We rent robot welding cells to small fabrication shops. The arms change site every few weeks, get knocked about and are set up by people who are not robot specialists, so we need a six-axis arc welding robot built for that.

1. Volume: 1,200 a year. Works cost aim: €9,000 each, without cabinet, welding source and torch.
2. Carry 5 kg at the tool flange, with its centre of mass up to 100 mm off the flange's axis and 100 mm in front, plus a wire feeder of 180 N on the upper arm.
3. Reach 1.44 m from the vertical turning axis to the wrist centre, and turn through at least 300°.
4. Speed: 120°/s on each of the three main axes, 280°/s on each wrist axis.
5. The torch tip returns to a taught point within 0.1 mm.
6. The wrist, without torch, enters a gap 140 mm wide.
7. At most 250 kg with torch. Lifted by crane.
8. Bolts to our floor plates: three M16, one 255 mm ahead of the turning axis, two 215 mm behind it and 412 mm apart.
9. Tool flange ISO 9409-1-40-4-M6, with a holder for our straight 350 A torch, body 38 mm. No welding current through the bearings.
10. Plugs into our cabinets: 230 V servo supply, 24 V for brakes, one 42-contact power connector, 12-pin M23 for data. It still knows its position after three months in store.
11. Twelve 24 V signals and air at 8 bar on the upper arm.
12. Withstands spatter and grinding dust. The arm stays up if power fails, and one person can free it.
13. A damaged wrist is exchanged on site with hand tools.
14. The maker is a gear and machine shop working with a foundry. It has no gear grinder, and its fitters do no wiring.

# The design

## What the load asks of each axis

Axis 2 is worst with the lower arm leant 70° forward or back. Arm, payload and feeder then ask an estimated 427 Nm, still to be tested. Rented arms get neglected, so I want axis 2 to hold within its rating even with broken springs.

At the wrist, the payload's centre lies up to √(185² + 100²) = 210 mm from axes 4 and 5, and 100 mm from axis 6.

Reach sets the arm lengths. With the shoulder 150 mm ahead of axis 1, a 600 mm lower arm and a 720 mm upper arm offset by 120 mm: 150 + 600 × sin 70° + √(720² + 120²) = 1,444 mm.

## Keeping weight off the arm

| Choice | Taken | Rejected | Why it loses |
|---|---|---|---|
| Elbow drive | Motor in the frame, with crank and parallel rod | Motor at the elbow | 5.7 kg × 9.81 × 0.6 × sin 70° = 32 Nm more; 459 Nm exceeds the 430 Nm rating without springs |
| Relief of axis 2 | Two tension springs | Counterweight at 300 mm | The springs' 211 Nm would take 76 kg, which breaks the 250 kg limit |
| Wrist motors | Behind the elbow | In the wrist, along its tilt axis | A motor is 165 mm long; the gap is 140 mm |
| Main reducers | Two spur stages, made in-house | Bought precision reducers | They spend the cost aim outside a shop that cuts gears. The price of my choice is play |

Each spring has 54 coils of 6.5 mm wire, so about 80,000 × 6.5⁴ / (8 × 41.5³ × 54) = 4.6 N/mm. From upright to 70° it stretches 135 mm and pulls 170 mm from the shoulder: 2 × 4.6 × 135 × 0.17 = 211 Nm, before any initial tension.

## One gear train, used three times

Axes 1 to 3 share motor, pinion shaft and first wheel: 180/13 × 150/15 = 138.5 to 1. With 3% lost in the teeth, a 1 kW motor of 3.2 Nm then gives 430 Nm.

At the 700 Nm peak the last mesh carries 700 / 0.1125 = 6.2 kN. I estimate 1,470 MPa on the pinion's flanks there, of 1,500 allowed, so this needs a test. Six M12 screws of class 12.9 on a 40 mm circle hold each output gear to its link by friction: 6 × 69 kN × 0.1 × 0.02 m = 828 Nm, against 700 at the peak. Uneven tightening can eat that margin, so the lowest preload must be worked out.

Without a gear grinder, hardened wheels keep some distortion. Their seats are ground from the teeth, an outside gear shop hones the flanks, and each pinion shaft sits in two eccentric cups with 0.15 mm of throw. A fitter turns both from outside until the gears just roll free, then locks them.

## A wrist driven from behind the elbow

Three 0.25 kW motors drive belts of 20 to 84 teeth. Axis 4 adds a 12 to 154 gear on the arm tube. Axes 5 and 6 run through two coaxial shafts, then 20 to 50 spur and 10 to 38 bevel gears. The wrist is 125 mm wide over its sealing caps.

| Axis | Asked | Rated / peak, Nm | Speed at 3,000 rpm |
|---|---|---|---|
| 1 | an estimated 60 kg m² stretched; 120°/s in about 0.3 s | 430 / 500 | 130°/s |
| 2 | 427 Nm without springs | 430 / 700 | 130°/s |
| 3 | under 200 Nm, by estimated weights | 430 / 500 | 130°/s |
| 4 | 10.5 Nm plus the wrist's own weight | 36 / 40 | 334°/s |
| 5 | 10.5 Nm plus the wrist's own weight | 25 / 30 | 451°/s |
| 6 | 5 Nm | 8 / 15 | 451°/s |

Taper roller bearings carry axes 1 to 4 and the elbow; the lower arm's left side runs on a ball bearing on the crank's hub. The rod works hardest with the elbow 70° from square: 500 / (0.19 × cos 70°) = 7.7 kN. The aluminium lever that takes this force sees an estimated 126 MPa at its root, against a yield of 165, so the casting is hardened to T6 and has a gusset there. In fatigue it endures only some 60 MPa, so the root's life must be worked out, and the root thickened if need be.

## Sand patterns for 1,200 a year, and no press tools

| Pieces | Material | Process, and what it asks of the shape |
|---|---|---|
| Base, frame, bottom and gear covers | Cast iron | Sand cast, milled; drafted walls, bosses with machining stock |
| Lower arm, crank, rod | Ductile iron | Sand cast, milled; drafted both ways from the parting |
| Elbow housing, belt case, motor carrier, rear cover | Aluminium A356 | Sand cast, milled |
| Wrist fork | Aluminium A356 | Investment cast with its gap and screw pockets, milled |
| Main gears, pinions, bevel gears | 16MnCr5 | Forged or turned, hobbed or milled, case-hardened; seats ground |
| Tube gear, secondary wheels | 42CrMo4 | Turned, hobbed, hardened, honed |
| Pins, stub shafts, inner shaft, tool flange | 42CrMo4 | Turned or cut from bar |
| Arm tube with its ends; outer shaft | S355 | Tube welded, then ground on one axis; shaft cut from tube and ground |
| Bearing caps, tilt housing, nose, eccentric cups, idler seat, seal rings | C45 | Turned, some milled |
| Large pulleys, side caps, spacers, user box, torch holder | 6061-T6 | Turned, milled or laser-cut |
| Plates, cable stack, cable brackets, trays, eyes; shim | S235, 5052; DC01 | Laser, some bent; stack tube sawn; no press tools |
| Guide tube, insulator, spring bushes | Acetal, phenolic laminate, bronze | Turned |
| Springs, gasket, board | Spring steel, NBR, FR4 | Coiled, die-cut, populated and varnished |

Motors with brakes and resolvers, bearings, seals, belts, buffers, connectors, battery and torch are bought.

## Cables that twist, and fitters who do not wire

The harness rises through the hollow centre of axis 1, so the arm can turn ±170°. No electric core or pair is thicker than 2.6 mm. They lie loose there and twist 170° over 290 mm, or 590° per metre. The 8 mm air hose is free over 670 mm.

The moving harness arrives finished. Every lower plug passes the cable stack, and grommet and gland are split to close round it. The user box's twelve wires can be fitted to their sockets only inside the box, so the harness maker gets box and sockets and delivers them wired. A battery keeps the turn counters alive: 7.2 Ah at an estimated 0.9 mA is 8,000 hours.

## Building it, and mending it on site

1. Close the axis 1 gears into the frame, lower it onto the base and bolt it from below with eight M10.
2. Lower arm and crank together between the gear housings, push the output gears in and bolt them through their bores. Add pinion shafts, covers and motors.
3. Fit the rod, then the upper arm, built on a bench, then the springs.
4. Fit the board, plug in the harness, close the covers and mount the torch.

The wrist holds no wiring. Four M6 screws in side pockets release it, and it slides off both long shafts. Drilled dots on each joint then show the right motor turn; the exact zero must be set again.

## Against the brief

| Need | Verdict |
|---|---|
| 1. Cost | Not costed: to be priced at 1,200 a year, with the shop's hours, before release. Served by in-house spur gears, one train used three times, and sand castings |
| 2. Loads | Met with the springs, by estimated weights: 427 − 211 = 216 of 430 Nm on axis 2. With both springs broken, axis 2 has only 3 Nm in hand, so that is to be tested, as are flanks and lever root |
| 3. Reach, turn | Met: 1,444 mm, 340° |
| 4. Speed | Met for each axis alone. With axes 4, 5 and 6 all at 280°/s in the worst sense, motor 6 needs 3,920 rpm, so the controller slows such moves |
| 5. Return within 0.1 mm | Missed when approached from both sides: 0.015 mm of play at 112.5 mm is 0.19 mm at full reach, and axis 4 alone can add 0.27 mm at the torch tip. From one side only: to be tested. So in teaching, the controller is set to come to each point by the path it will take in welding, with every axis arriving from the same side, which costs time |
| 6. Gap | Met: 125 mm |
| 7. Mass, lifting | Met: 226.5 kg with torch; the two lifting eyes to be tested |
| 8. Floor bolts | Met: 18 mm holes, one 255 mm ahead, two 215 mm behind and 412 mm apart |
| 9. Flange, torch | Flange met: four M6 on a 40 mm circle. Holder met: bored 38 mm. A laminate disc insulates the holder, but the flange screws' heads lie only 2.4 mm under the live bracket, so insulation with dust in that gap is to be tested |
| 10. Cabinet, memory | Connectors met: 42 contacts, and a 12-pin M23; storage time to be tested |
| 11. Services | Air: the fittings bear 10 bar, but a hose rated for 8 has still to be specified. Signals missed: twelve cores are there, but none is left for a common return, which has to carry 12 × 0.5 = 6 A. To be worked out: which contact the cabinets can give it, its core through the arm, and a thirteenth contact into and out of the user box |
| 12. Dirt, power failure | Seals to be tested. Main brakes hold 6 × 138.5 = 831 Nm against 427, wrist brakes at least 1.3 × 39.9 = 52 Nm against 10.5 plus the wrist's weight. One button for all six brakes would let the whole arm drop, and would work only while the cabinet supplies 24 V. So each robot comes with a box, built by the harness maker, that has its own 24 V battery. With the cabinet locked off, it plugs into the power socket in place of the cabinet's plug. Each brake has its own two contacts there, and the box frees one chosen brake at a time, only while its button is held. A main brake takes 0.5 A, so a battery of 1.2 Ah frees it for 1.2 / 0.5 = 2.4 hours. The freed axis can still drop, so the arm must be propped first. The box is to be tested |
| 13. Wrist exchange | Met for the exchange itself: four M6 screws, one hexagon key. How non-specialists then set the exact zero is to be worked out; taught points must be checked afterwards |
| 14. Maker's limits | Gears met, with honing and lapping bought outside. Wiring met: the fitters only plug in and screw down, as the harnesses arrive finished and the user box arrives wired |

Two further points stay open. A full-speed crash bends the axis 1 stop pin, which is then renewed; that it still stops the stretched arm must be worked out. Axes 4 to 6 have no hard stops, only the controller's limits; the buyer must say whether that will do, or stops be added.

The signals' common return is not yet in the model below. Before its release that must be added, and the battery box tried on a propped arm with the cabinet dead.

design.py (build123d, millimetres) builds the pieces and their assembly, and ends with product, the parts list, where each made piece names the folder of its shop programs. Its other words: bodies: what moves as one, the first standing still; joins: how the copies of a body hold; joints: a tree, each at 0 in the pose drawn; loops: pins that close a linkage; couples: gears, screws, belts and cables; springs: their two ends; cables: drawn only; order: each copy with the way it comes from, and how far; show: about six seconds of the product at work; stands: false if it is held, hung or bolted down; mounted: what a wall, door or bench holds; carries: the load of its use; yearly: how many are made in a year; spec: the ratings, loads, sizes and flows of such a product; drives: what moves each axis; tools: tool points with their payload; harnesses: wires and cables with their ends, holds and runs, cut to length. Part 1 of 4:

FILE: design.py
"""Six-axis arc welding robot with a parallelogram linkage: 5 kg payload, 1.44 m reach."""

from collections import defaultdict, namedtuple
from functools import cache
from math import acos, atan2, cos, degrees, dist, hypot, pi, radians, sin, sqrt, tan

from build123d import *


# ---------------------------------------------------------------- Axes
shoulder_ahead, shoulder_height = 150, 475
lower_arm_length, elbow_offset, upper_arm_length, wrist_length = 600, 120, 720, 85
crank_length = 190
turn, lean, rise, roll, bend, spin = -28, 26, 23, -40, 90, 0
travel = [(-170, 170), (-70, 70), (-70, 65), (-150, 150), (-115, 115), (-300, 300)]
elbow_travel = 70  # either way from square

# ---------------------------------------------------------------- Kinds of feature
# Cuts go down from "top" along -Z of the face that lists them. Outlines are circles (x, y, r), anticlockwise.
Drill = namedtuple("Drill", "at d top depth")
Ream = namedtuple("Ream", "at d top depth")
Tap = namedtuple("Tap", "at d top depth pitch", defaults=[None])
Sink = namedtuple("Sink", "at d top depth")  # milled, with a flat floor
Seat = namedtuple("Seat", "at d top depth")  # bored to size, with a lead-in
Pocket = namedtuple("Pocket", "circles top depth")
Gear = namedtuple("Gear", "module teeth shift z0 z1")
Bevel = namedtuple("Bevel", "module teeth mate face addendum shift apex run_in run_out")
Bearing = namedtuple("Bearing", "bore outside width grams kind")
COARSE = {3: 0.5, 4: 0.7, 5: 0.8, 6: 1, 8: 1.25, 10: 1.5, 12: 1.75, 16: 2, 20: 2.5}
CENTRE, SHARP = [(0, 0)], True
TOP, UNDER = Location(), Rot(180, 0, 0)
LEFT, RIGHT = Rot(90, 0, 0), Rot(-90, 0, 0)
REAR = Plane.YZ.location
FRONT = REAR * UNDER
SIDES = {1: LEFT, -1: RIGHT}
lead_in = 0.5
# The shop has no gear grinder. So teeth are cut for a play of 0.04 module, the wheels are quenched in a press, and every seat is then ground
# from the teeth, in a pitch-line chuck, to 0.03 of run-out. A gear shop hones the spur flanks and laps the bevel pairs
cut_play, honing_stock = 0.04, 0.005  # in modules a mesh; off each flank
set_play = 0.015  # the mean play of a mesh of axes 1 to 3, once it is closed until its high spot just rolls free
K5, N6 = 0.01, 0.03  # by these the journals of small and of large bearings are over size
shim = 0.5  # chosen at assembly, in steps of 0.02, to preload a pair of bearings or to set a bevel gear
bevel_cutter = 1.5  # a ball mill, which leaves round roots
key_width, small_key_width, key_length, small_key_sunk, small_keyway_width = 6, 2, 14, 1.1, 2.02  # DIN 6885 A


def tight(d):
    """The bore that grips a roller bearing of this diameter, N7 to P7."""
    return round(d - 0.004 * sqrt(d), 2)


def snug(d):
    """The bore for a ball bearing, K7 to M7."""
    return round(d - 0.0015 * sqrt(d), 2)


def polar(r, angle, about=(0, 0)):
    return about[0] + r * cos(radians(angle)), about[1] + r * sin(radians(angle))


def bolt_circle(d, count, start=0, about=(0, 0)):
    return [polar(d / 2, start + 360 * k / count, about) for k in range(count)]


def handed(points, hand=-1):
    """Points or circles as seen from the other side, if hand is -1."""
    return [(p[0], hand * p[1], *p[2:]) for p in points][::hand]


def oblong(x0, x1, y0, y1, r):
    return list(dict.fromkeys([(x0 + r, y0 + r, r), (x1 - r, y0 + r, r), (x1 - r, y1 - r, r), (x0 + r, y1 - r, r)]))


def grown(circles, by):
    return [(x, y, r + by) for x, y, r in circles]


def tip(gear):
    return gear.module * (gear.teeth + 2 + 2 * gear.shift)


def centres(a, b):
    return a.module * (a.teeth + b.teeth) / 2


def thinning(module):
    """By how much a finished tooth is thinner than one without play."""
    return cut_play * module / 2 + 2 * honing_stock


def set_centres(a, b):
    return round(centres(a, b) - (2 * thinning(a.module) - set_play) / (2 * tan(radians(20))), 2)


def stepped(z, *steps, bore=False):
    """The (r, z) line of a shaft or bore that starts at z, from steps (diameter, end). Edges that lead into a mate are chamfered, unless SHARP."""
    way = -1 if bore else 1
    sizes, line = [way * s[0] / 2 for s in steps], []
    for k, (d, end, *sharp) in enumerate(steps):
        rises = [0 if sharp else sizes[k] - max(others, default=-1000) for others in (sizes[:k], sizes[k + 1:])]
        before, after = (rise if rise < 0.95 else lead_in for rise in rises)
        line += [(d / 2 - way * before, z), (d / 2, z + lead_in)] if before > 0 else [(d / 2, z)]
        line += [(d / 2, end - lead_in), (d / 2 - way * after, end)] if after > 0 else [(d / 2, end)]
        z = end
    return list(dict.fromkeys((round(r, 4), round(z, 4)) for r, z in line))


def recess(d, mouth, floor):
    """The (r, z) line of a blind bore with a lead-in."""
    way = 1 if floor > mouth else -1
    return [(d / 2 + lead_in, mouth), (d / 2, mouth + way * lead_in), (d / 2, floor)][::way]


def seal_track(d, nose, end, rise=2):
    """The (r, z) line under a lip seal, with a lead-in of 16 degrees at nose (DIN 3760)."""
    way = 1 if end > nose else -1
    return [(d / 2 - rise, nose), (d / 2, nose + way * 3.5 * rise), (d / 2, end)][::way]


def keyseat(z, d, width=small_key_width, depth=small_key_sunk, length=key_length):
    return Pocket([(0, z + way * (length - width) / 2, width / 2) for way in (-1, 1)], d / 2, depth)


def zero_mark(face, at, top):
    """A drilled dot. The two dots of a joint stand side by side when its axis is at zero, which finds the right motor turn"""
    return [(face, [Drill([at], 3, top + 1.5, 5)])]


# ---------------------------------------------------------------- Bought bearings and seals
bearings = {
    "32924": Bearing(120, 165, 29, 1800, "taper roller"), "32914": Bearing(70, 100, 20, 490, "taper roller"),
    "32005": Bearing(25, 47, 15, 115, "taper roller"), "61912": Bearing(60, 85, 13, 200, "sealed ball"),
    "3004": Bearing(20, 42, 16, 90, "sealed double row angular contact ball"), "3002": Bearing(15, 32, 13, 45, "double row angular contact ball"),
    "NJ202": Bearing(15, 35, 11, 48, "cylindrical roller"), "NA4901": Bearing(12, 24, 13, 26, "needle roller"),
    "6001": Bearing(12, 28, 8, 22, None), "6903": Bearing(17, 30, 7, 18, None), "6805": Bearing(25, 37, 7, 22, None),
    "6900": Bearing(10, 22, 6, 10, None), "6000": Bearing(10, 26, 8, 19, None), "688": Bearing(8, 16, 5, 4, None),
    "6902": Bearing(15, 28, 7, 16, None), "6804": Bearing(20, 32, 7, 18, None),
}
seals = {"Turning seal": (115, 150, 10), "Shaft seal": (65, 90, 8), "Tube seal": (80, 100, 10),
         "Inner elbow seal": (25, 35, 4), "Outer elbow seal": (40, 47, 4), "Flange seal": (20, 30, 5)}
o_rings = {"Cap O-ring": (96, 2.5), "Motor O-ring": (92, 2), "Wrist O-ring": (77, 2), "Bush O-ring": (37.5, 1.5)}
shim_rings = {10: 16, 15: 21, 17: 24, 25: 30, 70: 80, 90: 100}  # bore, outside

# ---------------------------------------------------------------- Main gear train, alike on axes 1 to 3
# Z runs outward from the arm's middle plane; on axis 1 it runs up from turning_level.
output_teeth, pinion_teeth = Gear(1.5, 150, -0.4, 118, 150), Gear(1.5, 15, 0.4, 116, 154)
wheel_teeth, motor_teeth = Gear(0.8, 180, -0.4, pinion_teeth.z1, 166), Gear(0.8, 13, 0.4, -35, -20)
pinion_reach, motor_reach = set_centres(output_teeth, pinion_teeth), set_centres(wheel_teeth, motor_teeth)
pinion_crown = 0.004  # honed off each end of the pinion's flanks
hub_face, inner_bearing, gear_shoulder, outer_bearing, outer_bearing_end, motor_face = 82, 97, 117, 174, 194, 188
cage_room, grease_ring_thickness = 4, 0.5  # between a 32914 and its seal; the ring under the upper bearing of axis 1
pinion_bearings = (103, 173)
turning_level, fixed_gear_ends, fixed_gear_spigot = 56, (66, 208), 110
# Each seal's track is 5 under the bearing's seat, so that the cone passes it without touching.
output_gear_outside = [*seal_track(seals["Shaft seal"][0], hub_face, inner_bearing - 1),
                       *stepped(inner_bearing - 1, (70 + N6, gear_shoulder), (80, output_teeth.z0), (tip(output_teeth), output_teeth.z1, SHARP), (80, outer_bearing), (70 + N6, outer_bearing_end))]
output_gear_bore = recess(60, outer_bearing_end, 102)
fixed_gear_outside = [*stepped(fixed_gear_ends[0], (fixed_gear_spigot, 70))[:2], *seal_track(seals["Turning seal"][0], 70, 87, 2.5),
                      *stepped(87, (120 + N6, gear_shoulder), (134, output_teeth.z0), (tip(output_teeth), output_teeth.z1, SHARP),
                               (80, outer_bearing - grease_ring_thickness), (70 + N6, outer_bearing_end + 1)),
                      *seal_track(seals["Shaft seal"][0], fixed_gear_ends[1], outer_bearing_end + 1)]
fixed_gear_bore = stepped(fixed_gear_ends[0], (56, fixed_gear_ends[1]), bore=True)
gear_web, gear_rim, gear_hub, fixed_gear_hub, forge_slope = (129, 139), 99, 45, 70, 0.14  # the web lies under the middle of the teeth; radii at it, left as forged
hub_bolts, hub_dowel = bolt_circle(40, 6, 30), [(25, 0)]
neck_bolts, neck_dowel = bolt_circle(88, 8, 22.5), [(44, 0)]
output_gear_cuts = [(UNDER, [Drill(hub_bolts, 13, -hub_face, 21), Ream(CENTRE, 16, -hub_face, 21), Ream(hub_dowel, 6, -hub_face, 21)])]
fixed_gear_cuts = [(UNDER, [Tap(neck_bolts, 10, -fixed_gear_ends[0], 23), Ream(neck_dowel, 8, -fixed_gear_ends[0], 13)])]
hub_cuts = [Tap(hub_bolts, 12, hub_face, 23), Ream(CENTRE, 16, hub_face, 21), Ream(hub_dowel, 6, hub_face, 11)]
# The pinion's teeth run on to the wheel, and both seats lie under their roots, so the hob needs no neck.
pinion_shaft_outside = stepped(pinion_bearings[0], (15 + K5, 114), (19, pinion_teeth.z0), (tip(pinion_teeth), pinion_teeth.z1), (18.02, pinion_bearings[1]), (15 + K5, 184))
key_middle, key_floor = 163.5, 5.5
pinion_shaft_cuts = [(REAR, [keyseat(key_middle, 18, key_width, 9 - key_floor)])]
# Both bearings of a pinion shaft sit in eccentric cups, whose stems come out through the walls. With the box shut and its taper bearings preloaded, a forked key
# in both slots turns the cups alike until the gears just roll free, and a nut on each stem clamps it to the wall. A slot is open on the side of the throw.
bush_seat, bush_length, bush_floor, bush_wall, bush_stem, bush_throw = 40, 11, 4, 6, 20, 0.15
bush_depth, bush_nut, bush_end, bush_hole, bush_spot = bush_length + bush_floor, -bush_floor - bush_wall, -17, bush_stem + 0.5, 42
bush_mouth, nut_faces = pinion_bearings[0] + bush_length, (pinion_bearings[0] + bush_nut, pinion_bearings[1] + bush_length - bush_nut)
eccentric_outside = stepped(bush_end, (bush_stem, -bush_floor), (bush_seat - 0.1, -2.8), (o_rings["Bush O-ring"][0], -0.8), (bush_seat - 0.01, bush_length))
eccentric_rough_bore = recess(28, bush_length, -1)
pinion_float = 0.3  # each way, between the rollers and the rib of the inner ring
eccentric_cuts = [(TOP, [Seat([(0, bush_throw)], tight(35), bush_length, bush_length + pinion_float)]), (UNDER, [Pocket([(0, -11, 2), (0, 5, 2)], -bush_end, 2.5)])]
wheel_outside, wheel_bore = stepped(wheel_teeth.z0, (tip(wheel_teeth), wheel_teeth.z1, SHARP), (34, 171)), stepped(wheel_teeth.z0, (18, 171), bore=True)
wheel_keyway = 11.8


def bush_centre(pinion):
    """The middle of the seat for a pinion's bush: to one side, so that turning the bush moves the pinion into its gear."""
    return polar(bush_throw, degrees(atan2(pinion[1], pinion[0])) - 90, pinion)


def bush_cuts(at, mouth):
    return [Seat(at, bush_seat, mouth, bush_depth), Drill(at, bush_hole, mouth - bush_depth, bush_wall + 4.5)]


# ---------------------------------------------------------------- Base
base_plan = [(0, 0, 225), (325, -145, 20), (325, 145, 20)]
base_side = [(-240, -20), (360, -20), (360, 23), (245, 190), (205, 190), (130, 85), (-240, 85)]
base_room_side = [(-240, -20), (345, -20), (345, 25), (239, 179), (211, 179), (136, 74), (-240, 74)]
base_wall, base_rim, base_sweep, neck_top = 11, 85, 222, 126
base_deck = [(0, 80), (204, 80), (204, 85), (92, 108), (90, neck_top), (0, neck_top)]
base_vault = [(66, 70), (200, 70), (200, 74), (92, 94), (66, 94)]
foot_height, front_foot, rear_feet = 32, [(-255, 0)], [(215, -206), (215, 206)]
panel_face, panel_height, panel_bay = 285, 58, 126
panel_window = oblong(-86, 86, panel_height - 34, panel_height + 34, 10)
panel_outline = oblong(-102, 102, panel_height - 50, panel_height + 50, 6)
panel_screws = [(y, panel_height + z) for y in (-94, 0, 94) for z in (-42, 42)]
rib_screws, sill_screws, floor_level = [polar(200, a) for a in range(90, 271, 45)], [(260, -45), (260, 45)], 8
floor_screws = rib_screws + sill_screws
# Board and battery hang under a tray that comes out through the window behind the connector plate. In TRAY, Z points down
tray_side, tray_top, tray_start, tray_legs, tray_thickness, spacer_height = -118, 71, 45, (220, 33), 4, 6
TRAY = Pos(0, tray_side, tray_top) * UNDER
tray_flange_holes = [(-9.5, 18), (-9.5, 36)]
tray_wall_screws = [(tray_side - y, tray_top - z) for y, z in tray_flange_holes]
board_centre, board_size = (112, 0), (130, 80)
board_holes = [(x, y) for x in (-60, 44) for y in (-35, 35)]
board_screws = [(board_centre[0] - x, y) for x, y in board_holes]
battery_centre, battery_size, battery_sink, battery_window, strap_span = (226, 0), (36, 56, 21), 3, (57, 33), 56
strap_start, strap_legs, strap_bends, strap_thickness, strap_width = -35.5, (15, 15, 35, 15, 15), (90, -90, -90, 90), 1, 20
board_tray_cuts = [(TOP, [Tap(board_screws, 3, tray_thickness, 5.5), Tap(bolt_circle(strap_span, 2, 90, battery_centre), 4, tray_thickness, 6)]),
                   (REAR, [Tap(tray_flange_holes, 4, panel_face - 10, 6)])]
bracket_holes = [(0, -10), (0, 10)]
base_bracket_at, base_bracket_turn, base_bracket_level, deck_underside = (129, 160), 45, 56, 97
base_bracket_screws, earth_at = bolt_circle(20, 2, base_bracket_turn + 90, base_bracket_at), (150, 28)
base_cuts = [
    (UNDER, [Sink(CENTRE, 182, -deck_underside + 3, 3), Sink(handed([base_bracket_at, earth_at]), 40, -base_bracket_level + 3, 3),
             Pocket(oblong(panel_face, panel_face + 22, 2 - panel_bay, panel_bay - 2, 11), 0, panel_height + 53),
             Drill(front_foot + rear_feet, 18, 0, foot_height + 2), Seat(rear_feet, 25, 0, 8), Drill(neck_bolts, 11, -deck_underside, 33),
             Tap(floor_screws, 5, -floor_level, 10), Tap(handed([*base_bracket_screws, earth_at]), 5, -base_bracket_level, 11)]),
    (TOP, [Sink(CENTRE, fixed_gear_spigot + 0.05, neck_top, 4), Sink(CENTRE, 56, neck_top - 4, 26), Sink(front_foot + rear_feet, 34, foot_height + 1, 3),
           Ream(neck_dowel, 8, neck_top - 4, 12)]),
    (REAR, [Tap(panel_screws, 5, panel_face, 13), Drill(tray_wall_screws, 4.5, panel_face, 11)]),
]
base_mark = zero_mark(LEFT, (0, 120), 91)
guide_tube_top = 267  # the lid of the cable stack lies over the tube's flange
guide_tube_outside = stepped(100, (55, 233), (56.08, turning_level + fixed_gear_ends[1]), (66, guide_tube_top))
guide_tube_bore = stepped(100, (48, guide_tube_top - 8), (50, guide_tube_top), bore=True)
panel_thickness, gasket_thickness = 4, 1.5
power_socket_at, power_cutout = (-37, panel_height + 2), (63, 35)  # Han 10 B bulkhead housing
power_screws = [(power_socket_at[0] + x, power_socket_at[1] + y) for x in (-41.5, 41.5) for y in (-16, 16)]
signal_sockets_at = [(62, panel_height + 12), (26, panel_height + 12)]
air_inlet_at = (26, panel_height - 19)
connector_plate_cuts = [(TOP, [Tap(power_screws, 4, panel_thickness, 6), Tap(signal_sockets_at, 20, panel_thickness, 8, 1.5),
                               Tap([air_inlet_at], 16, panel_thickness, 7, 1)])]

# ---------------------------------------------------------------- Frame and its covers
# Side outlines have the shoulder axis as origin and are those of the left side.
train_angle = -45
side_pinion, side_motor = polar(pinion_reach, train_angle), polar(pinion_reach + motor_reach, train_angle)
housing_outline = [(0, 0, 145), (*side_motor, 72), (190, -85, 25)]
housing_inner, housing_joint, cover_face, cap_face, frame_wall = 95, 145, 183, 200, 7
rim_places = [(polar(131, a), a) for a in range(30, 251, 44)] + [((28, -155), -114), ((158, -9), 31)] + [(polar(60, a, side_motor), a) for a in (-135, -45, 45)]  # bolt, way out
rim_bolts = [at for at, _ in rim_places]
dowel_places = [(polar(132, a), a) for a in (52, 228)]
rim_dowels = [at for at, _ in dowel_places]
spring_pivot, spring_side = 170, 107
lug_outline, lug_inner = [(-24, 128, 12), (24, 128, 12), (17, spring_pivot + 12, 6), (-17, spring_pivot + 12, 6)], 131.5
turning_motor = (134, 54)  # to the right, so that the rod passes it with the arm leant back
turning_angle = degrees(atan2(*turning_motor[::-1]) - acos((pinion_reach**2 + hypot(*turning_motor)**2 - motor_reach**2) / (2 * pinion_reach * hypot(*turning_motor))))
turning_pinion = polar(pinion_reach, turning_angle)
turning_motor_angle = degrees(atan2(turning_motor[1] - turning_pinion[1], turning_motor[0] - turning_pinion[0]))
hub_plan = [(0, 0, 138), (*turning_pinion, 96), (170, 0, 50), (*turning_motor, 74)]  # longest on the middle plane, where the mould parts
hub_joint, hub_top, hub_boss_top, frame_draft = 170, 243, 268, 1.5
turning_face, turning_cup, turning_nuts = turning_level + motor_face, (233, turning_level + outer_bearing_end), [turning_level + z for z in nut_faces]
turning_bush, turning_bush_mouth = [bush_centre(turning_pinion)], turning_level + pinion_bearings[1]
frame_sole = hub_joint + shim  # the shim under it preloads the bearings of axis 1
neck_sections = [(190, -134, 100, 268, 112), (240, -138, 70, 276, 85), (290, -148, 45, 282, 48), (340, -176, 30, 284, 26), (370, -215, 30, 284, 22)]  # z, front, rear, width, corner
sump_bolts = [polar(127, a) for a in (90, 130, 170, 210, 250)] + [polar(85, a, turning_pinion) for a in (-98, -52, -6)] + [polar(63, 62, turning_motor)]
sump_dowels, joint_shim_width = [polar(127, 110), polar(127, 270)], 25
motor_seat, motor_bolt_circle, motor_flange = 95.3, 115, 98  # the spigot of 95 has room to push the motor into mesh before it is bolted
side_pad_margin = 3  # of a gear cover's pad round the motor's flange: it walls the seat of the O-ring
frame_pads, frame_buffer_at = 268, (-70, -66)
turning_nipple_at, hub_boss_radius = (0, turning_cup[1] + cage_room / 2), 60  # the upper bearing of axis 1 stands over the oil, and is greased
NIPPLE = Rot(0, 0, 180) * REAR
# The cable stack shuts axis 1 and turns with the frame. It stands to the right, clear of the rod.
stack_at, stack_diameter, stack_wall, stack_top, stack_lid_radius, stack_lid_thickness = (0, 9), 45, 2, 350, 59, 2
stack_screws, grommet_bore, grommet_length = bolt_circle(104, 4, 45), 21, 16
turning_filler = [(150, -72)]
stop_pin_at, sump_drain = [(185, 0)], [polar(46, -45, turning_pinion)]
stop_pads, stop_pad_face, stop_buffer_side = [(-1, 86, -15), (-1, -86, -3), (1, -88, -55)], 63, 78  # hand, then x and top from the shoulder: axis 2 both ways, axis 3 down
stop_buffers = [(x - shoulder_ahead, -hand * stop_buffer_side, shoulder_height + top) for hand, x, top in stop_pads]
stop_cuts = [(TOP, [Tap([(x, y)], 8, z, 13) for x, y, z in stop_buffers])]
MARKED = {1: Rot(0, 0, 190) * REAR, -1: Rot(0, 0, 210) * REAR}  # where the hubs of axes 3 and 2 have their marks
cap_radius, cap_ear, cap_screw_circle, cap_turn = 68, 11, 148, 15
cap_screws = bolt_circle(cap_screw_circle, 3, cap_turn)
cover_rib = [(112, -38, 5), (172, -66, 5)]
oil_plugs = [(0, 102), (34, -118)]


def motor_pad(at, angle, margin=0):
    """The square of a main motor's flange, one side facing along angle."""
    return [(*p, 10 + margin) for p in bolt_circle((motor_flange - 20) * sqrt(2), 4, angle + 45, at)]


def housing_cuts(hand):
    pinion = handed([side_pinion], hand)
    return [Sink(CENTRE, 124, bush_mouth + 3, 3), Sink(pinion, 54, bush_mouth + 3, 3), Seat(CENTRE, tight(100), bush_mouth, bush_mouth - inner_bearing), Seat(CENTRE, 90, inner_bearing, 14),
            *bush_cuts([bush_centre(*pinion)], bush_mouth), Tap(handed(rim_bolts, hand), 8, housing_joint, 18),
            Ream(handed(rim_dowels, hand), 8, housing_joint, 12), Tap([(0, hand * spring_pivot)], 20, housing_joint, 18, 1.5)]


def gear_cover_cuts(hand):
    pinion, motor = handed([side_pinion], hand), handed([side_motor], hand)
    return [
        (UNDER, [Sink(handed(pinion), 52, -170, 3), Seat(CENTRE, tight(100), -171, 32.5), *bush_cuts(handed([bush_centre(*pinion)]), -pinion_bearings[1]),
                 Ream(handed(rim_dowels, -hand), 8, -housing_joint, 13),
                 Drill(handed(rim_bolts, -hand), 9, -housing_joint, 17)]),
        (TOP, [Pocket(handed([(*at, 8.5), (*polar(10, way, at), 8.5)], hand), cover_face + 1, 24) for at, way in rim_places]),
        (TOP, [Pocket(handed(motor_pad(side_motor, train_angle, side_pad_margin + 1.5), hand), motor_face + 11, 11), Seat(motor, motor_seat, motor_face, 7),
               Sink(motor, 32, motor_face - 7, 12), Sink(handed(oil_plugs, hand), 25, 188, 3),
               Sink(pinion, bush_spot, nut_faces[1] + 5, 5), Tap(bolt_circle(motor_bolt_circle, 4, 0, motor[0]), 8, motor_face, 12),
               Tap(handed(cap_screws, hand), 8, cap_face, 17.5), Tap(handed(oil_plugs, hand), 16, 185, 13, 1.5)]),
    ]


SHOULDER = Pos(-shoulder_ahead, 0, shoulder_height)
knock_out_cuts = [(SHOULDER * side, [Drill(handed(rim_dowels, hand), 6, housing_joint + 3, 54)]) for hand, side in SIDES.items()]  # behind the dowels
frame_marks = [cut for hand, side in SIDES.items() for cut in zero_mark(SHOULDER * side * MARKED[hand], (0, 90), 60)]
nipple_cuts = [(NIPPLE, [Tap([turning_nipple_at], 6, hub_boss_radius, 6.5), Drill([turning_nipple_at], 3, hub_boss_radius, 16)])]
frame_cuts = [
    (UNDER, [Sink(CENTRE, 122, 3 - turning_cup[0], 3), Sink(handed([turning_pinion]), 52, 3 - turning_bush_mouth, 3), Seat(CENTRE, tight(100), -turning_cup[0], turning_cup[1] - turning_cup[0]),
             *bush_cuts(handed(turning_bush), -turning_bush_mouth),
             Tap(handed(sump_bolts), 8, -frame_sole, 18), Ream(handed(sump_dowels), 8, -frame_sole, 12)]),
    (SHOULDER * LEFT, housing_cuts(1)),
    (SHOULDER * RIGHT, housing_cuts(-1)),
    (TOP, [Pocket(motor_pad(turning_motor, turning_motor_angle, 1.5), turning_face + 10, 10), Seat([turning_motor], motor_seat, turning_face, 7),
           Sink([turning_motor], 32, turning_face - 7, 12), Tap(bolt_circle(motor_bolt_circle, 4, turning_motor_angle + 45, turning_motor), 8, turning_face, 12),
           Sink([turning_pinion], bush_spot, turning_nuts[1] + 4, 4), Sink(turning_filler, 25, 249, 3), Tap(turning_filler, 16, 246, 13, 1.5),
           Sink([frame_buffer_at], 34, frame_pads + 3, 3), Tap([frame_buffer_at], 6, frame_pads, 12)]),
    (TOP, [Sink(CENTRE, 122, hub_boss_top + 3, 3), Seat(CENTRE, 90, hub_boss_top, hub_boss_top + 1 - turning_cup[1]), Tap(stack_screws, 5, hub_boss_top, 9)]),
]
sump_floor, sump_boss_end = 148, 129
bottom_cover_cuts = [
    (TOP, [Seat(CENTRE, tight(165), hub_joint, 26), Seat(CENTRE, 150, 144, 14.5), *bush_cuts(turning_bush, hub_joint),
           Ream(sump_dowels, 8, hub_joint, 13), Drill(sump_bolts, 9, hub_joint, 12)]),
    (UNDER, [Sink(handed(sump_bolts), 15, -sump_floor + 1, 13), Sink(handed(sump_drain), 25, -sump_floor + 1, 2), Sink(stop_pin_at, 50, -sump_boss_end + 1, 3),
             Sink(CENTRE, 151, -sump_boss_end + 1, 2), Sink(handed([turning_pinion]), bush_spot, 3 - turning_nuts[0], 3),
             Seat(stop_pin_at, 16, -sump_boss_end - 2, 24), Tap(handed(sump_drain), 16, -sump_floor - 1, 13, 1.5)]),
]
bottom_cover_mark = zero_mark(LEFT, (0, 138), 98)
stop_sleeve = (16, 36, 30)  # bore, outside, length
stop_pin_outside = stepped(-33, (20, -stop_sleeve[2]), (16.03, 24))  # no neck: in a crash at full speed it bends, and is renewed
bearing_cap_outside = stepped(outer_bearing_end + shim, (99.9, 195.4), (96, 198.8), (99.9, cap_face), (cap_screw_circle + 2 * cap_ear + 2, 205))
bearing_cap_bore = recess(90, outer_bearing_end + shim, 199)
bearing_cap_holes = bolt_circle(cap_screw_circle, 3)
bearing_cap_cuts = [(TOP, [Drill(bearing_cap_holes, 9, 205, 6)])]

# ---------------------------------------------------------------- Lower arm, linkage and springs
# Outlines are seen from the left: X to the rear, Y along the arm.
arm_outline = [(-55, 60, 20), (10, 60, 20), (-2, lower_arm_length, 34), (-30, 450, 45)]
arm_half, arm_wall, arm_hub_radius, arm_hub_half, arm_head_half = 52, 6, 105, 60, 53
arm_hub_mouth = [(-130, -48), (-130, -130), (130, -130), (130, 130), (31, 130), (31, 62), (-60, 62), (-60, -22)]
arm_front_window, arm_rear_window = oblong(-30, 30, 515, 578, 8), oblong(-30, 30, 450, 660, 8)
arm_tie_bars = [(-22, 66), (-56, 490)]
arm_ridge, arm_pad_face, arm_pad_ends, arm_buffer_at = (-76, 504), 36, (372, 444), (-30, 388)
arm_hub_pad = oblong(-108, -99, -30, 26, 3)
arm_stop_lug = [(-0.8, 57.5, 6), (12.1, 53.6, 6), (25.5, 92.5, 6), (-12.5, 91.5, 6)]  # its flanks lie flat on the buffers at 71 degrees


def stub_cuts(hand):
    elbow = [(0, hand * lower_arm_length)]
    return [Sink(elbow, 56, arm_head_half + 3, 3), Seat(elbow, 20, arm_head_half, 8), Tap(elbow, 16, arm_head_half - 8, 22, 1.5)]


arm_fixture_cuts = [(side, [Drill(handed(arm_tie_bars, hand), 6, arm_hub_half, arm_hub_half + 1)]) for hand, side in SIDES.items()]  # hold it on the mill
lower_arm_mark, crank_mark = zero_mark(RIGHT * MARKED[-1], (0, 77), 57.5), zero_mark(MARKED[1], (0, 73), 58)
lower_arm_cuts = [
    (RIGHT, hub_cuts + stub_cuts(-1)),
    (LEFT, [Sink(CENTRE, 108, 64, 3), Seat(CENTRE, snug(85), 61, 13), Sink(CENTRE, 78, 48, 4)] + stub_cuts(1)),
    (REAR, [Tap([arm_buffer_at], 6, arm_pad_face, 16)]),
]
crank_outline = [(0, 0, 58), (crank_length, 0, 26), (-48, 78, 16)]
crank_inner, crank_outer, pin_face = 64, 80, 78
crank_journal = stepped(48, (60 + K5, 61), (68, crank_inner + 1))
pin_seat_cuts = [Sink([(crank_length, 0)], 34, pin_face + 4, 4), Seat([(crank_length, 0)], 25, pin_face, 33)]
crank_cuts = [(TOP, hub_cuts + pin_seat_cuts)]
rod_middle, rod_width, rod_thickness, rod_eye, rod_eye_width = 32, 40, 20, 27, 24
rod_ends = [(0, 0), (0, lower_arm_length)]
rod_cuts = [(UNDER, [Seat(handed(rod_ends), snug(42), 12, 22), Sink(handed(rod_ends), 36, -10, 3)])]
rod_fixture_holes = [(0, 55), (0, lower_arm_length - 55)]  # hold it on the mill
rod_fixture_cuts = [(TOP, [Drill(rod_fixture_holes, 5, 3.5, 8)])]
rod_pin_outside = stepped(26.2, (20 + K5, 42), (24.6, 47), (25.03, pin_face), (30, crank_outer))
rod_pin_cuts = [(UNDER, [Tap(CENTRE, 8, -26.2, 17)])]
bush_inner, bush_outer = spring_side - 7.2, spring_side + 7.2  # each spring hook lies between two flanged bushes
elbow_seal_end, elbow_bearing, cheek_face = 59, (62, 77), 81  # 3 of room for the cage, inside a shoulder of 41, as a 32005 X asks
stub_thread_end = cheek_face + 8
stub_shaft_outside = stepped(27, (16, 43), (13.6, 45.5), (19.98, arm_head_half), (25 + K5, cheek_face - 2.5), (22.6, cheek_face), (25, stub_thread_end),
                             (22, bush_inner), (14.97, bush_outer), (12, bush_outer + 1.35), (14.97, bush_outer + 4.8))
stub_shaft_cuts = [(side, [Pocket(oblong(-18, 18, stub_thread_end + 0.5, stub_thread_end + 9.5, 4.5), 11, 1.5)]) for side in (REAR, Rot(0, 0, 180) * REAR)]
seal_ring_outside, seal_ring_bore = stepped(elbow_bearing[1], (40, cheek_face)), stepped(elbow_bearing[1], (25.06, cheek_face), bore=True)  # under the locknut
lifting_eye_thickness, lifting_eye_width, lifting_eye_foot, lifting_eye_leg, lifting_eye_angle = 6, 60, (-20, 23), 42, 35
lifting_eye_slot = oblong(13, 33, -19, 19, 8)
spring_pin_outside = stepped(bush_inner - 4.8, (14.97, bush_inner - 1.35), (12, bush_inner), (14.97, bush_outer), (20, 146), (17.6, 151), (30, 157))
spring_pin_cuts = [(TOP, [Pocket(oblong(-20, 20, 12, 25, 6.5), 157, 6.5), Pocket(oblong(-20, 20, -25, -12, 6.5), 157, 6.5)])]
spring_wire, spring_outside, spring_coils, hook_reach = 6.5, 48, 54, 14.4
spring_span = sqrt(lower_arm_length**2 + spring_pivot**2 - 2 * lower_arm_length * spring_pivot * cos(radians(lean)))
spring_length = spring_span + 2 * hook_reach
spring_bush_outside, spring_bush_bore = stepped(0, (22, 3.5, SHARP), (36, 7)), stepped(0, (15.03, 7), bore=True)

# ---------------------------------------------------------------- Upper arm
# In BARREL, Z runs to the rear along the tube from the elbow, X to the robot's right and Y up.
BARREL = Pos(0, 0, elbow_offset) * REAR
tube_gear_teeth, tube_pinion_teeth = Gear(1, 154, -0.4, 14, 28), Gear(1, 12, 0.4, 10, 30)
roll_pinion = polar(centres(tube_gear_teeth, tube_pinion_teeth), 26)
barrel_front, case_joint, carrier_joint, carrier_face, wrist_motor_length = -165, 45, 85, 107, 165
barrel_profile = [(0, barrel_front), (66, barrel_front), (66, -138), (62, -132), (62, -10), (80, 0), (87, 6), (89, 28), (98, 31.5), (102, 39), (102, case_joint), (0, case_joint)]  # the flange's bevel clears the stretched lower arm
barrel_room = [(0, barrel_front - 30), (45.5, barrel_front - 30), (45.5, -126), (54, -116), (54, -45), (45.5, -35), (45.5, -6), (56, -4), (80, 10), (81, case_joint + 30), (0, case_joint + 30)]
cheek_outline = [(0, 0, 40), (28, 85, 10), (-112, 100, 8)]
lever_outline = [(10, -10, 30), (35, -42, 20), (105, -44, 20), (178, -26, 20), (crank_length, 0, 24)]
cheek_inner, cheek_outer = 55, 70
lever_rib = [(48, -4, 5), (150, -4, 5)]
# A gusset ties the lever's root into the flange. It is rounded toward the stretched lower arm, toward the lever's inner face and toward the belt case
gusset_outline, gusset_faces = [(15, 0, 10), (92, 10, 10), (35, 50, 10), (15, 50, 10)], (45, 74)
gusset_arm_room, gusset_run_out = [(0, 0, 39), (*polar(crank_length, elbow_travel - 90), 39)], oblong(37, crank_length, -cheek_inner, cheek_inner, 20)
gusset_case_room, gusset_relief = [(0, 0, 110)], 2
top_pads, top_pad_half = [(-163, -139, 72, -151), (-22, 31, 90, -9)], 24  # ends, height over the tube's axis, and place of two M8 for a wire feeder's bracket
roll_nipple_at, roll_nipple_level = (20, 0), elbow_offset + top_pads[1][2]  # over the gear of axis 4
top_pad_cuts = [(TOP, [*[Tap([(x, -13), (x, 13)], 8, elbow_offset + height, 14) for *_, height, x in top_pads],
                       Tap([roll_nipple_at], 6, roll_nipple_level, 12)])]
elbow_housing_mark = zero_mark(BARREL * UNDER, (-58, 0), -barrel_front)
side_bosses, side_boss_face = [(-125, elbow_offset), (-20, elbow_offset)], 76
case_outline = [(0, 0, 105), (*roll_pinion, 54)]
case_bolts = [polar(93, a) for a in (65, 125, 180, 245, 295, 350)]
case_dowels = [polar(93, 150), polar(93, 310)]
wrist_motors = [(0, 54), (-56, -28), (56, -28)]  # axes 4, 5 and 6; each slides 0.8 either way on its screws to tension its belt
wrist_motor_screws = [p for at in wrist_motors for p in bolt_circle(70, 4, 45, at)]
tube_bearings = (-153, -28 - shim)  # the shim under the tube gear preloads them


def cheek_cuts(hand):
    bosses = handed(side_bosses, hand)
    return [Sink(CENTRE, 76, cheek_face + 3, 3), Seat(CENTRE, tight(47), cheek_face, cheek_face - elbow_bearing[0]),
            Sink(CENTRE, 41, elbow_bearing[0], elbow_bearing[0] - elbow_seal_end), Seat(CENTRE, 35, elbow_seal_end, 5),
            Sink(bosses, 32, side_boss_face + 3, 3), Tap(bosses, 8, side_boss_face, 15)]


elbow_housing_cuts = [
    (BARREL, [Sink(CENTRE, 112, -3, 9), Seat(CENTRE, tight(100), -12, 16 + shim), Sink([roll_pinion], 30, case_joint, 35), Seat([roll_pinion], snug(22), 10, 6), Sink([roll_pinion], 17, 4, 1),
              Tap(case_bolts, 6, case_joint, 20), Ream(case_dowels, 6, case_joint, 8)]),
    (BARREL * UNDER, [Seat(CENTRE, tight(100), -barrel_front, 32)]),
    (LEFT, cheek_cuts(1) + pin_seat_cuts),
    (RIGHT, cheek_cuts(-1)),
]
belt_case_cuts = [
    (UNDER, [Seat(CENTRE, snug(28), -case_joint, 7), Sink(CENTRE, 25, -52, 4), Seat(handed([roll_pinion]), snug(28), -case_joint, 8), Sink(handed([roll_pinion]), 23, -53, 3),
             Ream(handed(case_dowels), 6, -case_joint, 9)]),
    (TOP, [Drill(case_bolts, 6.6, carrier_joint, 41), Ream(case_dowels, 6, carrier_joint, 8)]),
]
WINDOWS = [Rot(0, 0, degrees(atan2(y, x))) * REAR * Pos(0, 70.5, 104) for x, y in wrist_motors]  # to hook each belt over its motor's pulley and to feel its tension
window_cuts = [(face, [Drill(CENTRE, 20, 2, 12)]) for face in WINDOWS]
tray_screws = [(-10, -80), (10, -80)]
motor_carrier_cuts = [
    (UNDER, [Sink(CENTRE, 30, -94, 3), Seat(CENTRE, snug(16), -97, 5), Sink(CENTRE, 13, -102, 1), Ream(handed(case_dowels), 6, -carrier_joint, 9)]),
    (TOP, [Sink(wrist_motors, 52, carrier_face, 10), Drill(case_bolts, 6.6, carrier_face, 23), Sink(case_bolts, 11, carrier_face, 7),
           Tap(wrist_motor_screws + tray_screws, 5, carrier_face, 11)]),
]
end_plate_face, end_plate_thickness, rear_cover_depth = carrier_face + wrist_motor_length, 2, 36
rear_cover_outline = [(*at, 41) for at in wrist_motors]
wrist_motor_turns, wrist_motor_hole = (90, 180, 0), 32
rear_cover_screws = [polar(wrist_motor_hole, a, at) for at, a in zip(wrist_motors, wrist_motor_turns)]
rear_gland_at = (0, -8)
rear_cover_hole, rear_cover_seat = 5.8, rear_cover_depth - 5  # wide, for the screws move with the motors
rear_cover_cuts = [(TOP, [Drill(rear_cover_screws, rear_cover_hole, rear_cover_depth, rear_cover_depth + 1), Sink(rear_cover_screws, 11, rear_cover_seat + 6, 6),
                          Sink([rear_gland_at], 42, rear_cover_depth + 5, 3), Tap([rear_gland_at], 32, rear_cover_depth + 2, 10, 1.5)])]
tube_diameter, tube_wall, tube_ends, tube_boss_at = 100, 4, (-578, -190), -225
tube_collar, wrist_collar, gear_pilot = 107, 105, 44
wrist_joint = 130  # behind the wrist centre
tube_face = wrist_joint - upper_arm_length
# Journals, gear pilot, wrist spigot, pinion seat and both joint faces are ground on one axis after welding.
spindle_outside = stepped(-200, (91.8, tube_ends[1]), (tube_collar, -168), (80, tube_bearings[0]), (70 + N6, -133), (69.4, tube_bearings[1]), (70 + N6, -8))
spindle_bore = stepped(-200, (82, -178), (56, -32), (gear_pilot, -8), bore=True)
spindle_screws, spindle_dowel = bolt_circle(57, 6, 30), [(28.5, 0)]
spindle_cuts = [(TOP, [Tap(spindle_screws, 6, -8, 14), Ream(spindle_dowel, 6, -8, 8)])]
spindle_mark = zero_mark(FRONT, (0, 173), tube_collar / 2)
tube_gear_outside = stepped(-12, (gear_pilot - 0.01, -8), (80, 14), (tip(tube_gear_teeth), 28, SHARP))
tube_gear_bore = stepped(-12, (30, 10), (70, 20), (132, 28), bore=True)
tube_gear_cuts = [(TOP, [Drill(spindle_screws, 6.6, 10, 19), Ream(spindle_dowel, 6, 10, 19)])]
tube_pinion_outside = stepped(4, (10 + K5, 10), (13, 12), (tip(tube_pinion_teeth), 30), (10, 42), (14.4, case_joint, SHARP), (12 + K5, 85))
wrist_spigot = 99
tube_flange_outside = stepped(tube_face - 3, (wrist_spigot - 0.01, tube_face), (wrist_collar, tube_ends[0]), (91.8, tube_ends[0] + 8))
tube_flange_bore = stepped(tube_face - 3, (snug(32), tube_face + 4), (29, tube_face + 7), (68, tube_ends[0] + 8), bore=True)
wrist_screws, wrist_dowel = bolt_circle(80, 4, 45), [(0, 38)]
tube_flange_cuts = [(UNDER, [Tap(wrist_screws, 6, 3 - tube_face, 15), Ream(handed(wrist_dowel), 6, 3 - tube_face, 8)])]
tube_boss_outside = stepped(46, (11.9, 50), (25, 62))
tube_boss_cuts = [(TOP, [Tap(CENTRE, 8, 62, 9)])]
arm_tube_cuts = [(RIGHT, [Drill([(0, -tube_boss_at)], 12, tube_diameter / 2, 6)])]
pulley_teeth, pulley_diameter, pulley_width, pulley_relief, pulley_key = 84, 79.45, 10, 1.1, 8  # HTD 3M
pulley_groove = (1.9, 1.25, 0.3)  # width, depth, radius at the tips
motor_pulley_teeth, motor_pulley_diameter, belt_width, belt_back = 20, 18.34, 9, 1.2
belt_planes = (68, 57, 79)  # axes 4, 5 and 6
pulley_outside = stepped(-0.8, (82, 0, SHARP), (pulley_diameter - 3, pulley_relief, SHARP), (pulley_diameter, pulley_width, SHARP), (24, 17))  # its flange faces that of the motor's pulley
outer_shaft_size, shaft_bush_seat = 15, 10
pulley_bore, outer_pulley_bore, inner_pulley_bore = 12.03, outer_shaft_size + 0.03, 8.03
outer_shaft_ends, inner_shaft_ends = (tube_face + 8, 74), (72 - upper_arm_length, 102)
coupling_screw, inner_pinion_pin = 147, 85  # behind the wrist centre
outer_shaft_outside, outer_shaft_bore = stepped(outer_shaft_ends[0], (outer_shaft_size + K5, outer_shaft_ends[1])), [(4.5, z) for z in outer_shaft_ends]
inner_shaft_outside = stepped(inner_shaft_ends[0], (8, inner_shaft_ends[1]))  # ground bar 8 h5, the light push fit that miniature bearings take
shaft_bush_length = 8  # the inner shaft runs in one at each end of the outer shaft and one in the outer pinion; it would whirl at 2300 rpm, and turns at 900 at most
shaft_bushes = [outer_shaft_ends[0], outer_shaft_ends[1] - shaft_bush_length]
shaft_bush_cuts = [(face, [Ream(CENTRE, shaft_bush_seat, top, shaft_bush_length)]) for face, top in ((UNDER, -outer_shaft_ends[0]), (TOP, outer_shaft_ends[1]))]
tube_pinion_cuts = [(REAR, [keyseat(belt_planes[0] + pulley_key, 12)])]
outer_shaft_cuts = [(REAR, [keyseat(belt_planes[1] + pulley_key, outer_shaft_size),
                            Pocket(oblong(-9, 9, coupling_screw - upper_arm_length - 4, coupling_screw - upper_arm_length + 4, 3.5), outer_shaft_size / 2, 0.5)])]
inner_shaft_cuts = [(REAR, [keyseat(belt_planes[2] + pulley_key, 8), Ream([(0, inner_pinion_pin - upper_arm_length)], 3, 4, 9)])]
user_plate_outline = [(-212, 24), (-168, 24), (-168, 76), (-30, 76), (38, 30), (82, 30), (82, 42), (43, 42), (-6, 78), (-6, 160), (-212, 160)]
user_plate_thickness, user_box_depth, user_box_ends = 3, 40, (-212, -170)
user_box_outline = oblong(*user_box_ends, 24, 146, 4)
user_box_screws = [(-191, 139), (-191, 48)]
user_air_at, user_inlet_at, user_socket_at = 35, 66, 112  # heights above the elbow
user_box_cuts = [
    (UNDER, [Pocket(handed(oblong(-207, -175, 54, 132, 7)), 0, user_box_depth - 4)]),
    (TOP, [Drill(user_box_screws, 5.5, user_box_depth, user_box_depth + 1), Sink(user_box_screws, 9.5, user_box_depth, 5.5)]),
    (REAR, [Tap([(user_inlet_at, 20)], 16, user_box_ends[1], 9, 1.5), Drill([(user_air_at, 20)], 6, user_box_ends[1], 43), Tap([(user_air_at, 20)], 12, user_box_ends[1], 12, 1.5)]),
    (FRONT, [Tap([(user_socket_at, -20)], 20, -user_box_ends[0], 9, 1.5), Tap([(user_air_at, -20)], 12, -user_box_ends[0], 12, 1.5)]),
]

# ---------------------------------------------------------------- Wrist
# The origin is the wrist centre
drive_teeth, secondary_teeth = Gear(0.8, 20, 0.3, 0, 8), Gear(0.8, 50, -0.3, 0, 8)
secondary_offset = centres(drive_teeth, secondary_teeth)
secondaries = [(secondary_offset, 0), (-secondary_offset, 0)]  # axes 5 and 6
inner_pinion_teeth, outer_pinion_teeth = drive_teeth._replace(z0=93, z1=101), drive_teeth._replace(z0=103, z1=111)
bevel_pinion, bevel_ring = Bevel(2, 10, 38, 10, 0.9, 0.4, 0, 2, 1.5), Bevel(2, 38, 10, 10, 0.9, -0.4, secondary_offset, 2.5, 2)
mitre = Bevel(1.75, 18, 18, 7, 0.8, 0, 0, 2.8, 3)
bevel_crown = 0.003  # off each end of every bevel flank
fork_radius, fork_half, fork_gap, fork_cast_gap = 48, 54, 21, 20.5  # the cheeks are faced inside, where the seals run
fork_sections = [(0, 100, 88, 10), (40, 98, 88, 22), (80, 103, 96, 40), (112, 104, 102, 50.5)]  # z, across, high, corner
fork_slot = [(-60, -60), (60, -60), (60, 61), (22, 43.8), (0, 49), (-22, 43.8), (-60, 61)]
fork_faced = fork_radius + 0.6
fork_pocket = (68, 112, 22.8)  # for the screws: front, seat, floor
gear_room = [(-secondary_offset, 0, 21.2), (secondary_offset, 0, 21.2)]
gear_room_floor, secondary_bearings = 88, (51, 80)
retainer_screws = [(0, -15), (0, 15)]
side_cap_screws = bolt_circle(88, 6, 0)
ACROSS = {1: REAR, -1: Rot(0, 0, 180) * REAR}
fork_side_cuts = [Seat(CENTRE, 80, fork_half, fork_half - fork_gap + 1), Tap(side_cap_screws, 3, fork_half, 8)]
fork_nipple_at, fork_nipple_level = (17, 61), 46.5  # on the left; a passage leads from it to the spur gears
grease_passage = (-34, -fork_nipple_at[0])
fork_nipple_cuts = [Sink([fork_nipple_at], 11, fork_nipple_level + 5, 5), Tap([fork_nipple_at], 6, fork_nipple_level, 6.5), Drill([fork_nipple_at], 3, fork_nipple_level, 14)]
fork_cuts = [
    (TOP, [Seat(CENTRE, wrist_spigot, wrist_joint, 3), Pocket(gear_room, wrist_joint - 3, wrist_joint - 3 - gear_room_floor),
           Seat(secondaries, snug(26), gear_room_floor, gear_room_floor - secondary_bearings[1]),
           Seat(secondaries, snug(24), secondary_bearings[1], secondary_bearings[1] - secondary_bearings[0]), Drill(secondaries, 12.3, secondary_bearings[0], 14),
           Sink(secondaries, 18, secondary_bearings[0], 0.5), Seat(CENTRE, snug(16), gear_room_floor, 16), Sink(CENTRE, 13, 72, 1),
           Tap(retainer_screws, 5, gear_room_floor, 8), Drill(wrist_screws, 6.6, wrist_joint - 3, 16), Ream(wrist_dowel, 6, wrist_joint - 3, 9),
           Drill([grease_passage], 5, gear_room_floor, gear_room_floor + 1 - fork_nipple_at[1])]),
    (ACROSS[1], fork_side_cuts), (ACROSS[-1], fork_side_cuts + fork_nipple_cuts),
]
fork_mark = zero_mark(RIGHT, (26, 0), fork_radius)
ring_gear_rear, side_bearing, side_cap_face = 44, (45, 58), 61
side_cap_outside = [*stepped(side_bearing[0] + 1, (79.97, 48), (77, 50.8), (79.97, fork_half), (95, 58)), (40, 58), (35, side_cap_face)]
side_cap_bore = stepped(side_bearing[0] + 1, (snug(32), side_bearing[1]), (28, side_cap_face), bore=True)
side_cap_cuts = [(TOP, [Drill(side_cap_screws, 3.4, 58, 5)])]
outer_pinion_outside = stepped(103, (tip(drive_teeth), 111), (14, 126), (20 + K5, 134), (23, 156))
outer_pinion_bore = stepped(103, (shaft_bush_seat, 138), (outer_shaft_size + 0.04, 156), bore=True)
outer_pinion_cuts = [(REAR, [Tap([(0, coupling_screw)], 4, 11.5, 7)])]
inner_pinion_outside, inner_pinion_bore = stepped(77.5, (10, 79), (11.4, 93), (tip(drive_teeth), 101)), stepped(77.5, (8.03, 101), bore=True)
inner_pinion_cuts = [(REAR, [Ream([(0, inner_pinion_pin)], 3, 5.7, 12.4)])]
secondary_wheel_outside = stepped(-5, (14.6, 0), (tip(secondary_teeth), 8, SHARP), (20, 18), (14.6, 23))  # either end may lie on the bearing
secondary_wheel_seat = 9.99
secondary_wheel_bore = stepped(-5, (secondary_wheel_seat, 23), bore=True)
secondary_head, secondary_key = 38.6, 96.5
secondary_shank = stepped(secondary_head, (12 + K5, secondary_bearings[1] - shim, SHARP), (10 + K5 / 2, 105))
secondary_shaft_cuts = [(REAR, [keyseat(secondary_key, 10)])]
spacer_ends = (secondary_bearings[0] + bearings["NA4901"].width, secondary_bearings[1])
spacer_outside, spacer_bore = stepped(spacer_ends[0], (23.9, spacer_ends[1])), stepped(spacer_ends[0], (21, spacer_ends[1]), bore=True)
tilt_radius, tilt_half, tilt_flat, tilt_floor = 48, 20.6, 44, 15
tilt_groove = (33.5, 13, tilt_half - tilt_floor, 127)  # room for the bevel pinions: radius, width, depth, degrees each way
tilt_seal_groove, tilt_seal_cord = (42, 2.5, 1.35), 2  # an X-ring on each side, squeezed 12%
tilt_channel = Pocket(oblong(-39, 39, -11, 11, 8), tilt_half, tilt_groove[2])  # the pinions slide along it into their bearings
tilt_screws, tilt_dowel = [(x, y) for x in (-15, 15) for y in (-15.5, 15.5)], [(0, 21)]
mitre_back, idler_joint, idler_pin_circle = 18, 26, 18.5
idler_pins = bolt_circle(idler_pin_circle, 3)
idler_seat_screws, idler_seat_face = bolt_circle(48, 4, 45), idler_joint - shim
idler_seat_outside, idler_seat_bore = stepped(17.5, (40.98, tilt_half), (54, idler_seat_face)), stepped(17.5, (34, mitre_back + shim, SHARP), (snug(37), idler_seat_face), bore=True)
idler_seat_cuts = [(TOP, [Drill(idler_seat_screws, 3.4, idler_seat_face, 5)])]
wrist_nipple_at, wrist_nipple_level = (-10, 0), 44
tilt_housing_cuts = [
    (ACROSS[1], [tilt_channel, Seat(CENTRE, 30, tilt_half, 2.6), Tap(tilt_screws, 4, tilt_half, 7), Ream(tilt_dowel, 4, tilt_half, 6)]),
    (ACROSS[-1], [tilt_channel, Sink(CENTRE, 35, tilt_half, 13), Seat(CENTRE, 41, tilt_half, 3.4), Tap(idler_seat_screws, 3, tilt_half, 6.5)]),
    (RIGHT, [Sink([wrist_nipple_at], 11, tilt_radius, tilt_radius - wrist_nipple_level), Tap([wrist_nipple_at], 6, wrist_nipple_level, 8), Drill([wrist_nipple_at], 3, wrist_nipple_level, 28)]),
    (UNDER, [Sink(CENTRE, 34, tilt_flat, 38), Seat(CENTRE, 37, tilt_flat, 3), Tap(CENTRE, 36, tilt_flat - 3, 11, 1.5)]),
]
tilt_mark = zero_mark(RIGHT, (15, 0), tilt_radius)

tilt_holes = [(ACROSS[1], [Drill([polar(tilt_groove[0], 90 + a) for a in (-115, -60, -30, 0, 30, 60, 115)], 11, tilt_floor, 2 * tilt_floor + 1)])]  # lighten it, and pass grease
ring_gear_shoulder, tilt_screw_seat = side_bearing[0] - shim, 39.5
ring_gear_back = [(9.5, ring_gear_rear), (9.5, ring_gear_shoulder), ((15 + K5) / 2, ring_gear_shoulder), *stepped(ring_gear_shoulder, (15 + K5, side_bearing[1]))[2:]]
tilt_gear_hub = stepped(18.3, (29.98, tilt_half), (50, 36))
tilt_gear_cuts = [(TOP, [Drill(tilt_screws, 4.5, ring_gear_rear, 24), Sink(tilt_screws, 8, ring_gear_rear, ring_gear_rear - tilt_screw_seat), Ream(tilt_dowel, 4, ring_gear_rear, 24)])]
idler_mitre_hub = [((25 + K5) / 2, mitre_back), *stepped(mitre_back, (25 + K5, idler_joint - 0.1))[2:]]
idler_mitre_cuts = [(TOP, [Ream(idler_pins, 3, idler_joint, 6)])]
idler_gear_hub = stepped(16, (11.97, idler_joint), (30, 36))
idler_gear_cuts = [(UNDER, [Ream(idler_pins, 3, -idler_joint, 4.5)])]  # so set, the teeth of the two long shafts are in line, and the wrist slides on and off them
nose_bearings, nose_end, mitre_pin, mitre_end = (33, 59), 72, 23, 27.5
nose_outside = stepped(nose_bearings[0], (36, 39), (33.8, 41.5), (36.97, tilt_flat), (40, 56), (46, nose_end))
nose_bore = stepped(nose_bearings[0], (snug(30), 40), (26, nose_bearings[1]), (snug(30), nose_end), bore=True)
nose_cuts = [(TOP, [Drill(bolt_circle(38, 2), 4, nose_end, 4)]), *zero_mark(LEFT, (0, 68), 23)]  # two holes for a pin spanner
mitre_hub, mitre_bore = [(10.5, mitre_back), (10.5, mitre_end - lead_in), (10, mitre_end)], 12
mitre_gear_cuts = [(REAR, [Ream([(0, mitre_pin)], 4, 10.5, 22)])]
flange_shoulder, flange_thread_end = nose_bearings[1] + 7 + shim, 31.7
flange_outside = stepped(14, (11.98, mitre_end), (15, flange_thread_end), (13.5, 33.2), (17 + K5, flange_shoulder), (20, 73), (50, wrist_length))  # ISO 9409-1-40-4-M6
flange_recess = recess(25, wrist_length, wrist_length - 5)
flange_screws, flange_dowel = bolt_circle(40, 4, 45), [(20, 0)]
flange_cuts = [(TOP, [Tap(flange_screws, 6, wrist_length, 14), Ream(flange_dowel, 6, wrist_length, 8)]), (REAR, [Ream([(0, mitre_pin)], 4, 6, 13)]), *zero_mark(LEFT, (0, 77), 25)]

# ---------------------------------------------------------------- Torch
# The origin is the middle of the tool flange; the torch lies along Z, to the side at -Y.
torch_offset, torch_diameter, torch_ends = 155, 38, (-152, 228)
insulator_height, torch_bracket_width, clamp_face, clamp_ends = 18, 20, -115, (-28, -4)
insulator_outside = stepped(-4, (24.95, 0), (58, insulator_height))
bracket_screws, clamp_screws, pinch_screw = [(0, -13), (0, 13)], [(0, -22), (0, -10)], (-torch_offset - 34, -16)
bracket_dowels, clamp_dowels, insert_length = [(0, 0), (0, -23.5)], [(-6, -16), (6, -16)], 10
insulator_cuts = [(TOP, [Drill(flange_screws, 6.6, insulator_height, 19), Sink(flange_screws, 13, insulator_height, 10), Tap(bracket_screws, 10, insulator_height, insert_length + 2, 1.25),
                         Ream(flange_dowel, 6, insulator_height, 19), Ream(bracket_dowels, 5, insulator_height, 10)])]
bracket_sole, bracket_end = insulator_height - 0.6, clamp_face - 0.6  # as cut from plate; both are then milled flat
torch_bracket_outline = [(26, bracket_sole), (26, 41), (-92, 34), (bracket_end, 14), (bracket_end, -32), (-95, -32), (-95, 4), (-80, 14), (-30, bracket_sole)]
torch_bracket_cuts = [
    (UNDER, [Pocket(oblong(-20, 20, -36, 31, 8.5), 1 - insulator_height, 1), Ream(handed(bracket_dowels), 5, -insulator_height, 11)]),
    (LEFT, [Pocket(oblong(-20, 20, -42, 26, 8.5), 1 - clamp_face, 1), Ream(clamp_dowels, 4, -clamp_face, 9), Drill(clamp_screws, 5.5, -clamp_face, 21)]),
    (TOP, [Drill(bracket_screws, 6.6, 41, 24), Sink(bracket_screws, 11, 41, 10.5)]),
]
clamp_tip = -torch_offset - 45
clamp_outline = [(-6, clamp_tip + 6, 6), (6, clamp_tip + 6, 6), (2, -torch_offset, 25), (9, clamp_face - 4, 4), (-9, clamp_face - 4, 4), (-2, -torch_offset, 25)]
clamp_slit = oblong(-2.25, 2.25, clamp_tip - 6, -torch_offset - 10, 2.25)
clamp_cuts = [
    (TOP, [Seat([(0, -torch_offset)], torch_diameter, clamp_ends[1], 25), Pocket(clamp_slit, clamp_ends[1], 13)]),
    (UNDER, [Pocket(handed(clamp_slit), -clamp_ends[0], 13)]),
    (RIGHT, [Tap(handed(clamp_screws), 5, clamp_face, 11), Ream(handed(clamp_dowels), 4, clamp_face, 8)]),
    (REAR, [Sink([pinch_screw], 9.5, 24, 12), Drill([pinch_screw], 5.5, 12, 10), Tap([pinch_screw], 5, -2.25, 18)]),
]

# ---------------------------------------------------------------- Motors and cable brackets
# A motor's origin is the middle of its flange; its shaft points to -Z.
main_motor_sockets, main_socket_face = (polar(68, -2), polar(66, 20)), 124  # power, resolver
wrist_motor_sockets, wrist_socket_sizes = ((8, -10), (4, 10)), ((15, 11), (20, 8))  # Mini-Fit 2x3 for power, Micro-Fit 2x6 for the resolver
bracket_thickness, bracket_width, tongue_width = 2, 32, 12
cable_bracket_length, cable_tray_legs = 48, (32, 104)
hose_post_length = 70  # holds the torch's plug clear of the belt case, in line for a wire feeder


# ================================================================ Features
def tangents(circles):
    """The straight stretches of an outline, each from one circle to the next."""
    lines = []
    for a, b in zip(circles, circles[1:] + circles[:1]):
        normal = degrees(atan2(b[1] - a[1], b[0] - a[0]) - acos((a[2] - b[2]) / dist(a[:2], b[:2])))
        lines.append((polar(a[2], normal, a), polar(b[2], normal, b)))
    return lines


def outline(circles):
    """The face inside a band laid round the circles."""
    with BuildSketch(mode=Mode.PRIVATE) as sketch:
        if len(circles) == 1:
            with Locations(circles[0][:2]):
                Circle(circles[0][2])
        else:
            lines = tangents(circles)
            with BuildLine():
                for (start, end), (following, _) in zip(lines, lines[1:] + lines[:1]):
                    TangentArc(end, following, tangent=Line(start, end) % 1)
            make_face()
    face = sketch.sketch.face()
    return face if face.normal_at().Z > 0 else -face


def polygon(points, radius=0):
    with BuildSketch(mode=Mode.PRIVATE) as sketch:
        Polygon(*[p for p, q in zip(points, points[1:] + points[:1]) if dist(p, q) > 1e-6], align=None)
        if radius:
            fillet(sketch.vertices(), radius)
    return sketch.sketch.face()


def prism(face, z0, z1, at=TOP):
    return at * Solid.extrude(Pos(0, 0, z0) * face, (0, 0, z1 - z0))


def boss(circles, z0, z1, at=TOP, draft=2, edge=0, stock=0):
    """A cast boss that has its outline at z0 and narrows toward z1, where its edge is rounded. Machining stock lengthens it at z0."""
    circles, z0 = grown(circles, stock * tan(radians(draft))), z0 - stock if z1 > z0 else z0 + stock
    with BuildPart(mode=Mode.PRIVATE) as part:
        extrude(outline(circles if z1 > z0 else handed(circles)), abs(z1 - z0), taper=draft)
        if edge:
            fillet(part.faces().sort_by(Axis.Z)[-1].edges(), edge)
    return at * Pos(0, 0, z0) * (TOP if z1 > z0 else UNDER) * part.part.solid()


def bosses(points, r, z0, z1, at=TOP, edge=0):
    return [boss([(*p, r)], z0, z1, at, edge=edge) for p in points]


def spun(line, at=TOP):
    """The solid between an (r, z) line and the axis."""
    return at * Solid.revolve(Plane.XZ * polygon([(0, line[0][1]), *line, (0, line[-1][1])]), 360, Axis.Z)


def ring(points):
    return Solid.revolve(Plane.XZ * polygon(points), 360, Axis.Z)


def rod(d, z0, z1, at=TOP):
    return at * Pos(0, 0, z0) * Solid.make_cylinder(d / 2, z1 - z0)


def remove(*solids):
    add(list(solids), mode=Mode.SUBTRACT)


def pitch(tap):
    return tap.pitch or COARSE[tap.d]


def pilot(hole):
    """Diameter and depth of the drilled hole that a drill, tap or reamer needs."""
    if isinstance(hole, Tap):
        return round(hole.d - pitch(hole) + 0.01, 1), hole.depth + 1.5 * pitch(hole) + 0.2
    return (round(hole.d) - (0.15 if hole.d < 13 else 0.25), hole.depth + 1) if isinstance(hole, Ream) else (hole.d, hole.depth)


def drill_point(hole):
    """Small plain holes are made with a twist drill, the others with carbide drills."""
    return 118 if isinstance(hole, Drill) and hole.d <= 3 else 140
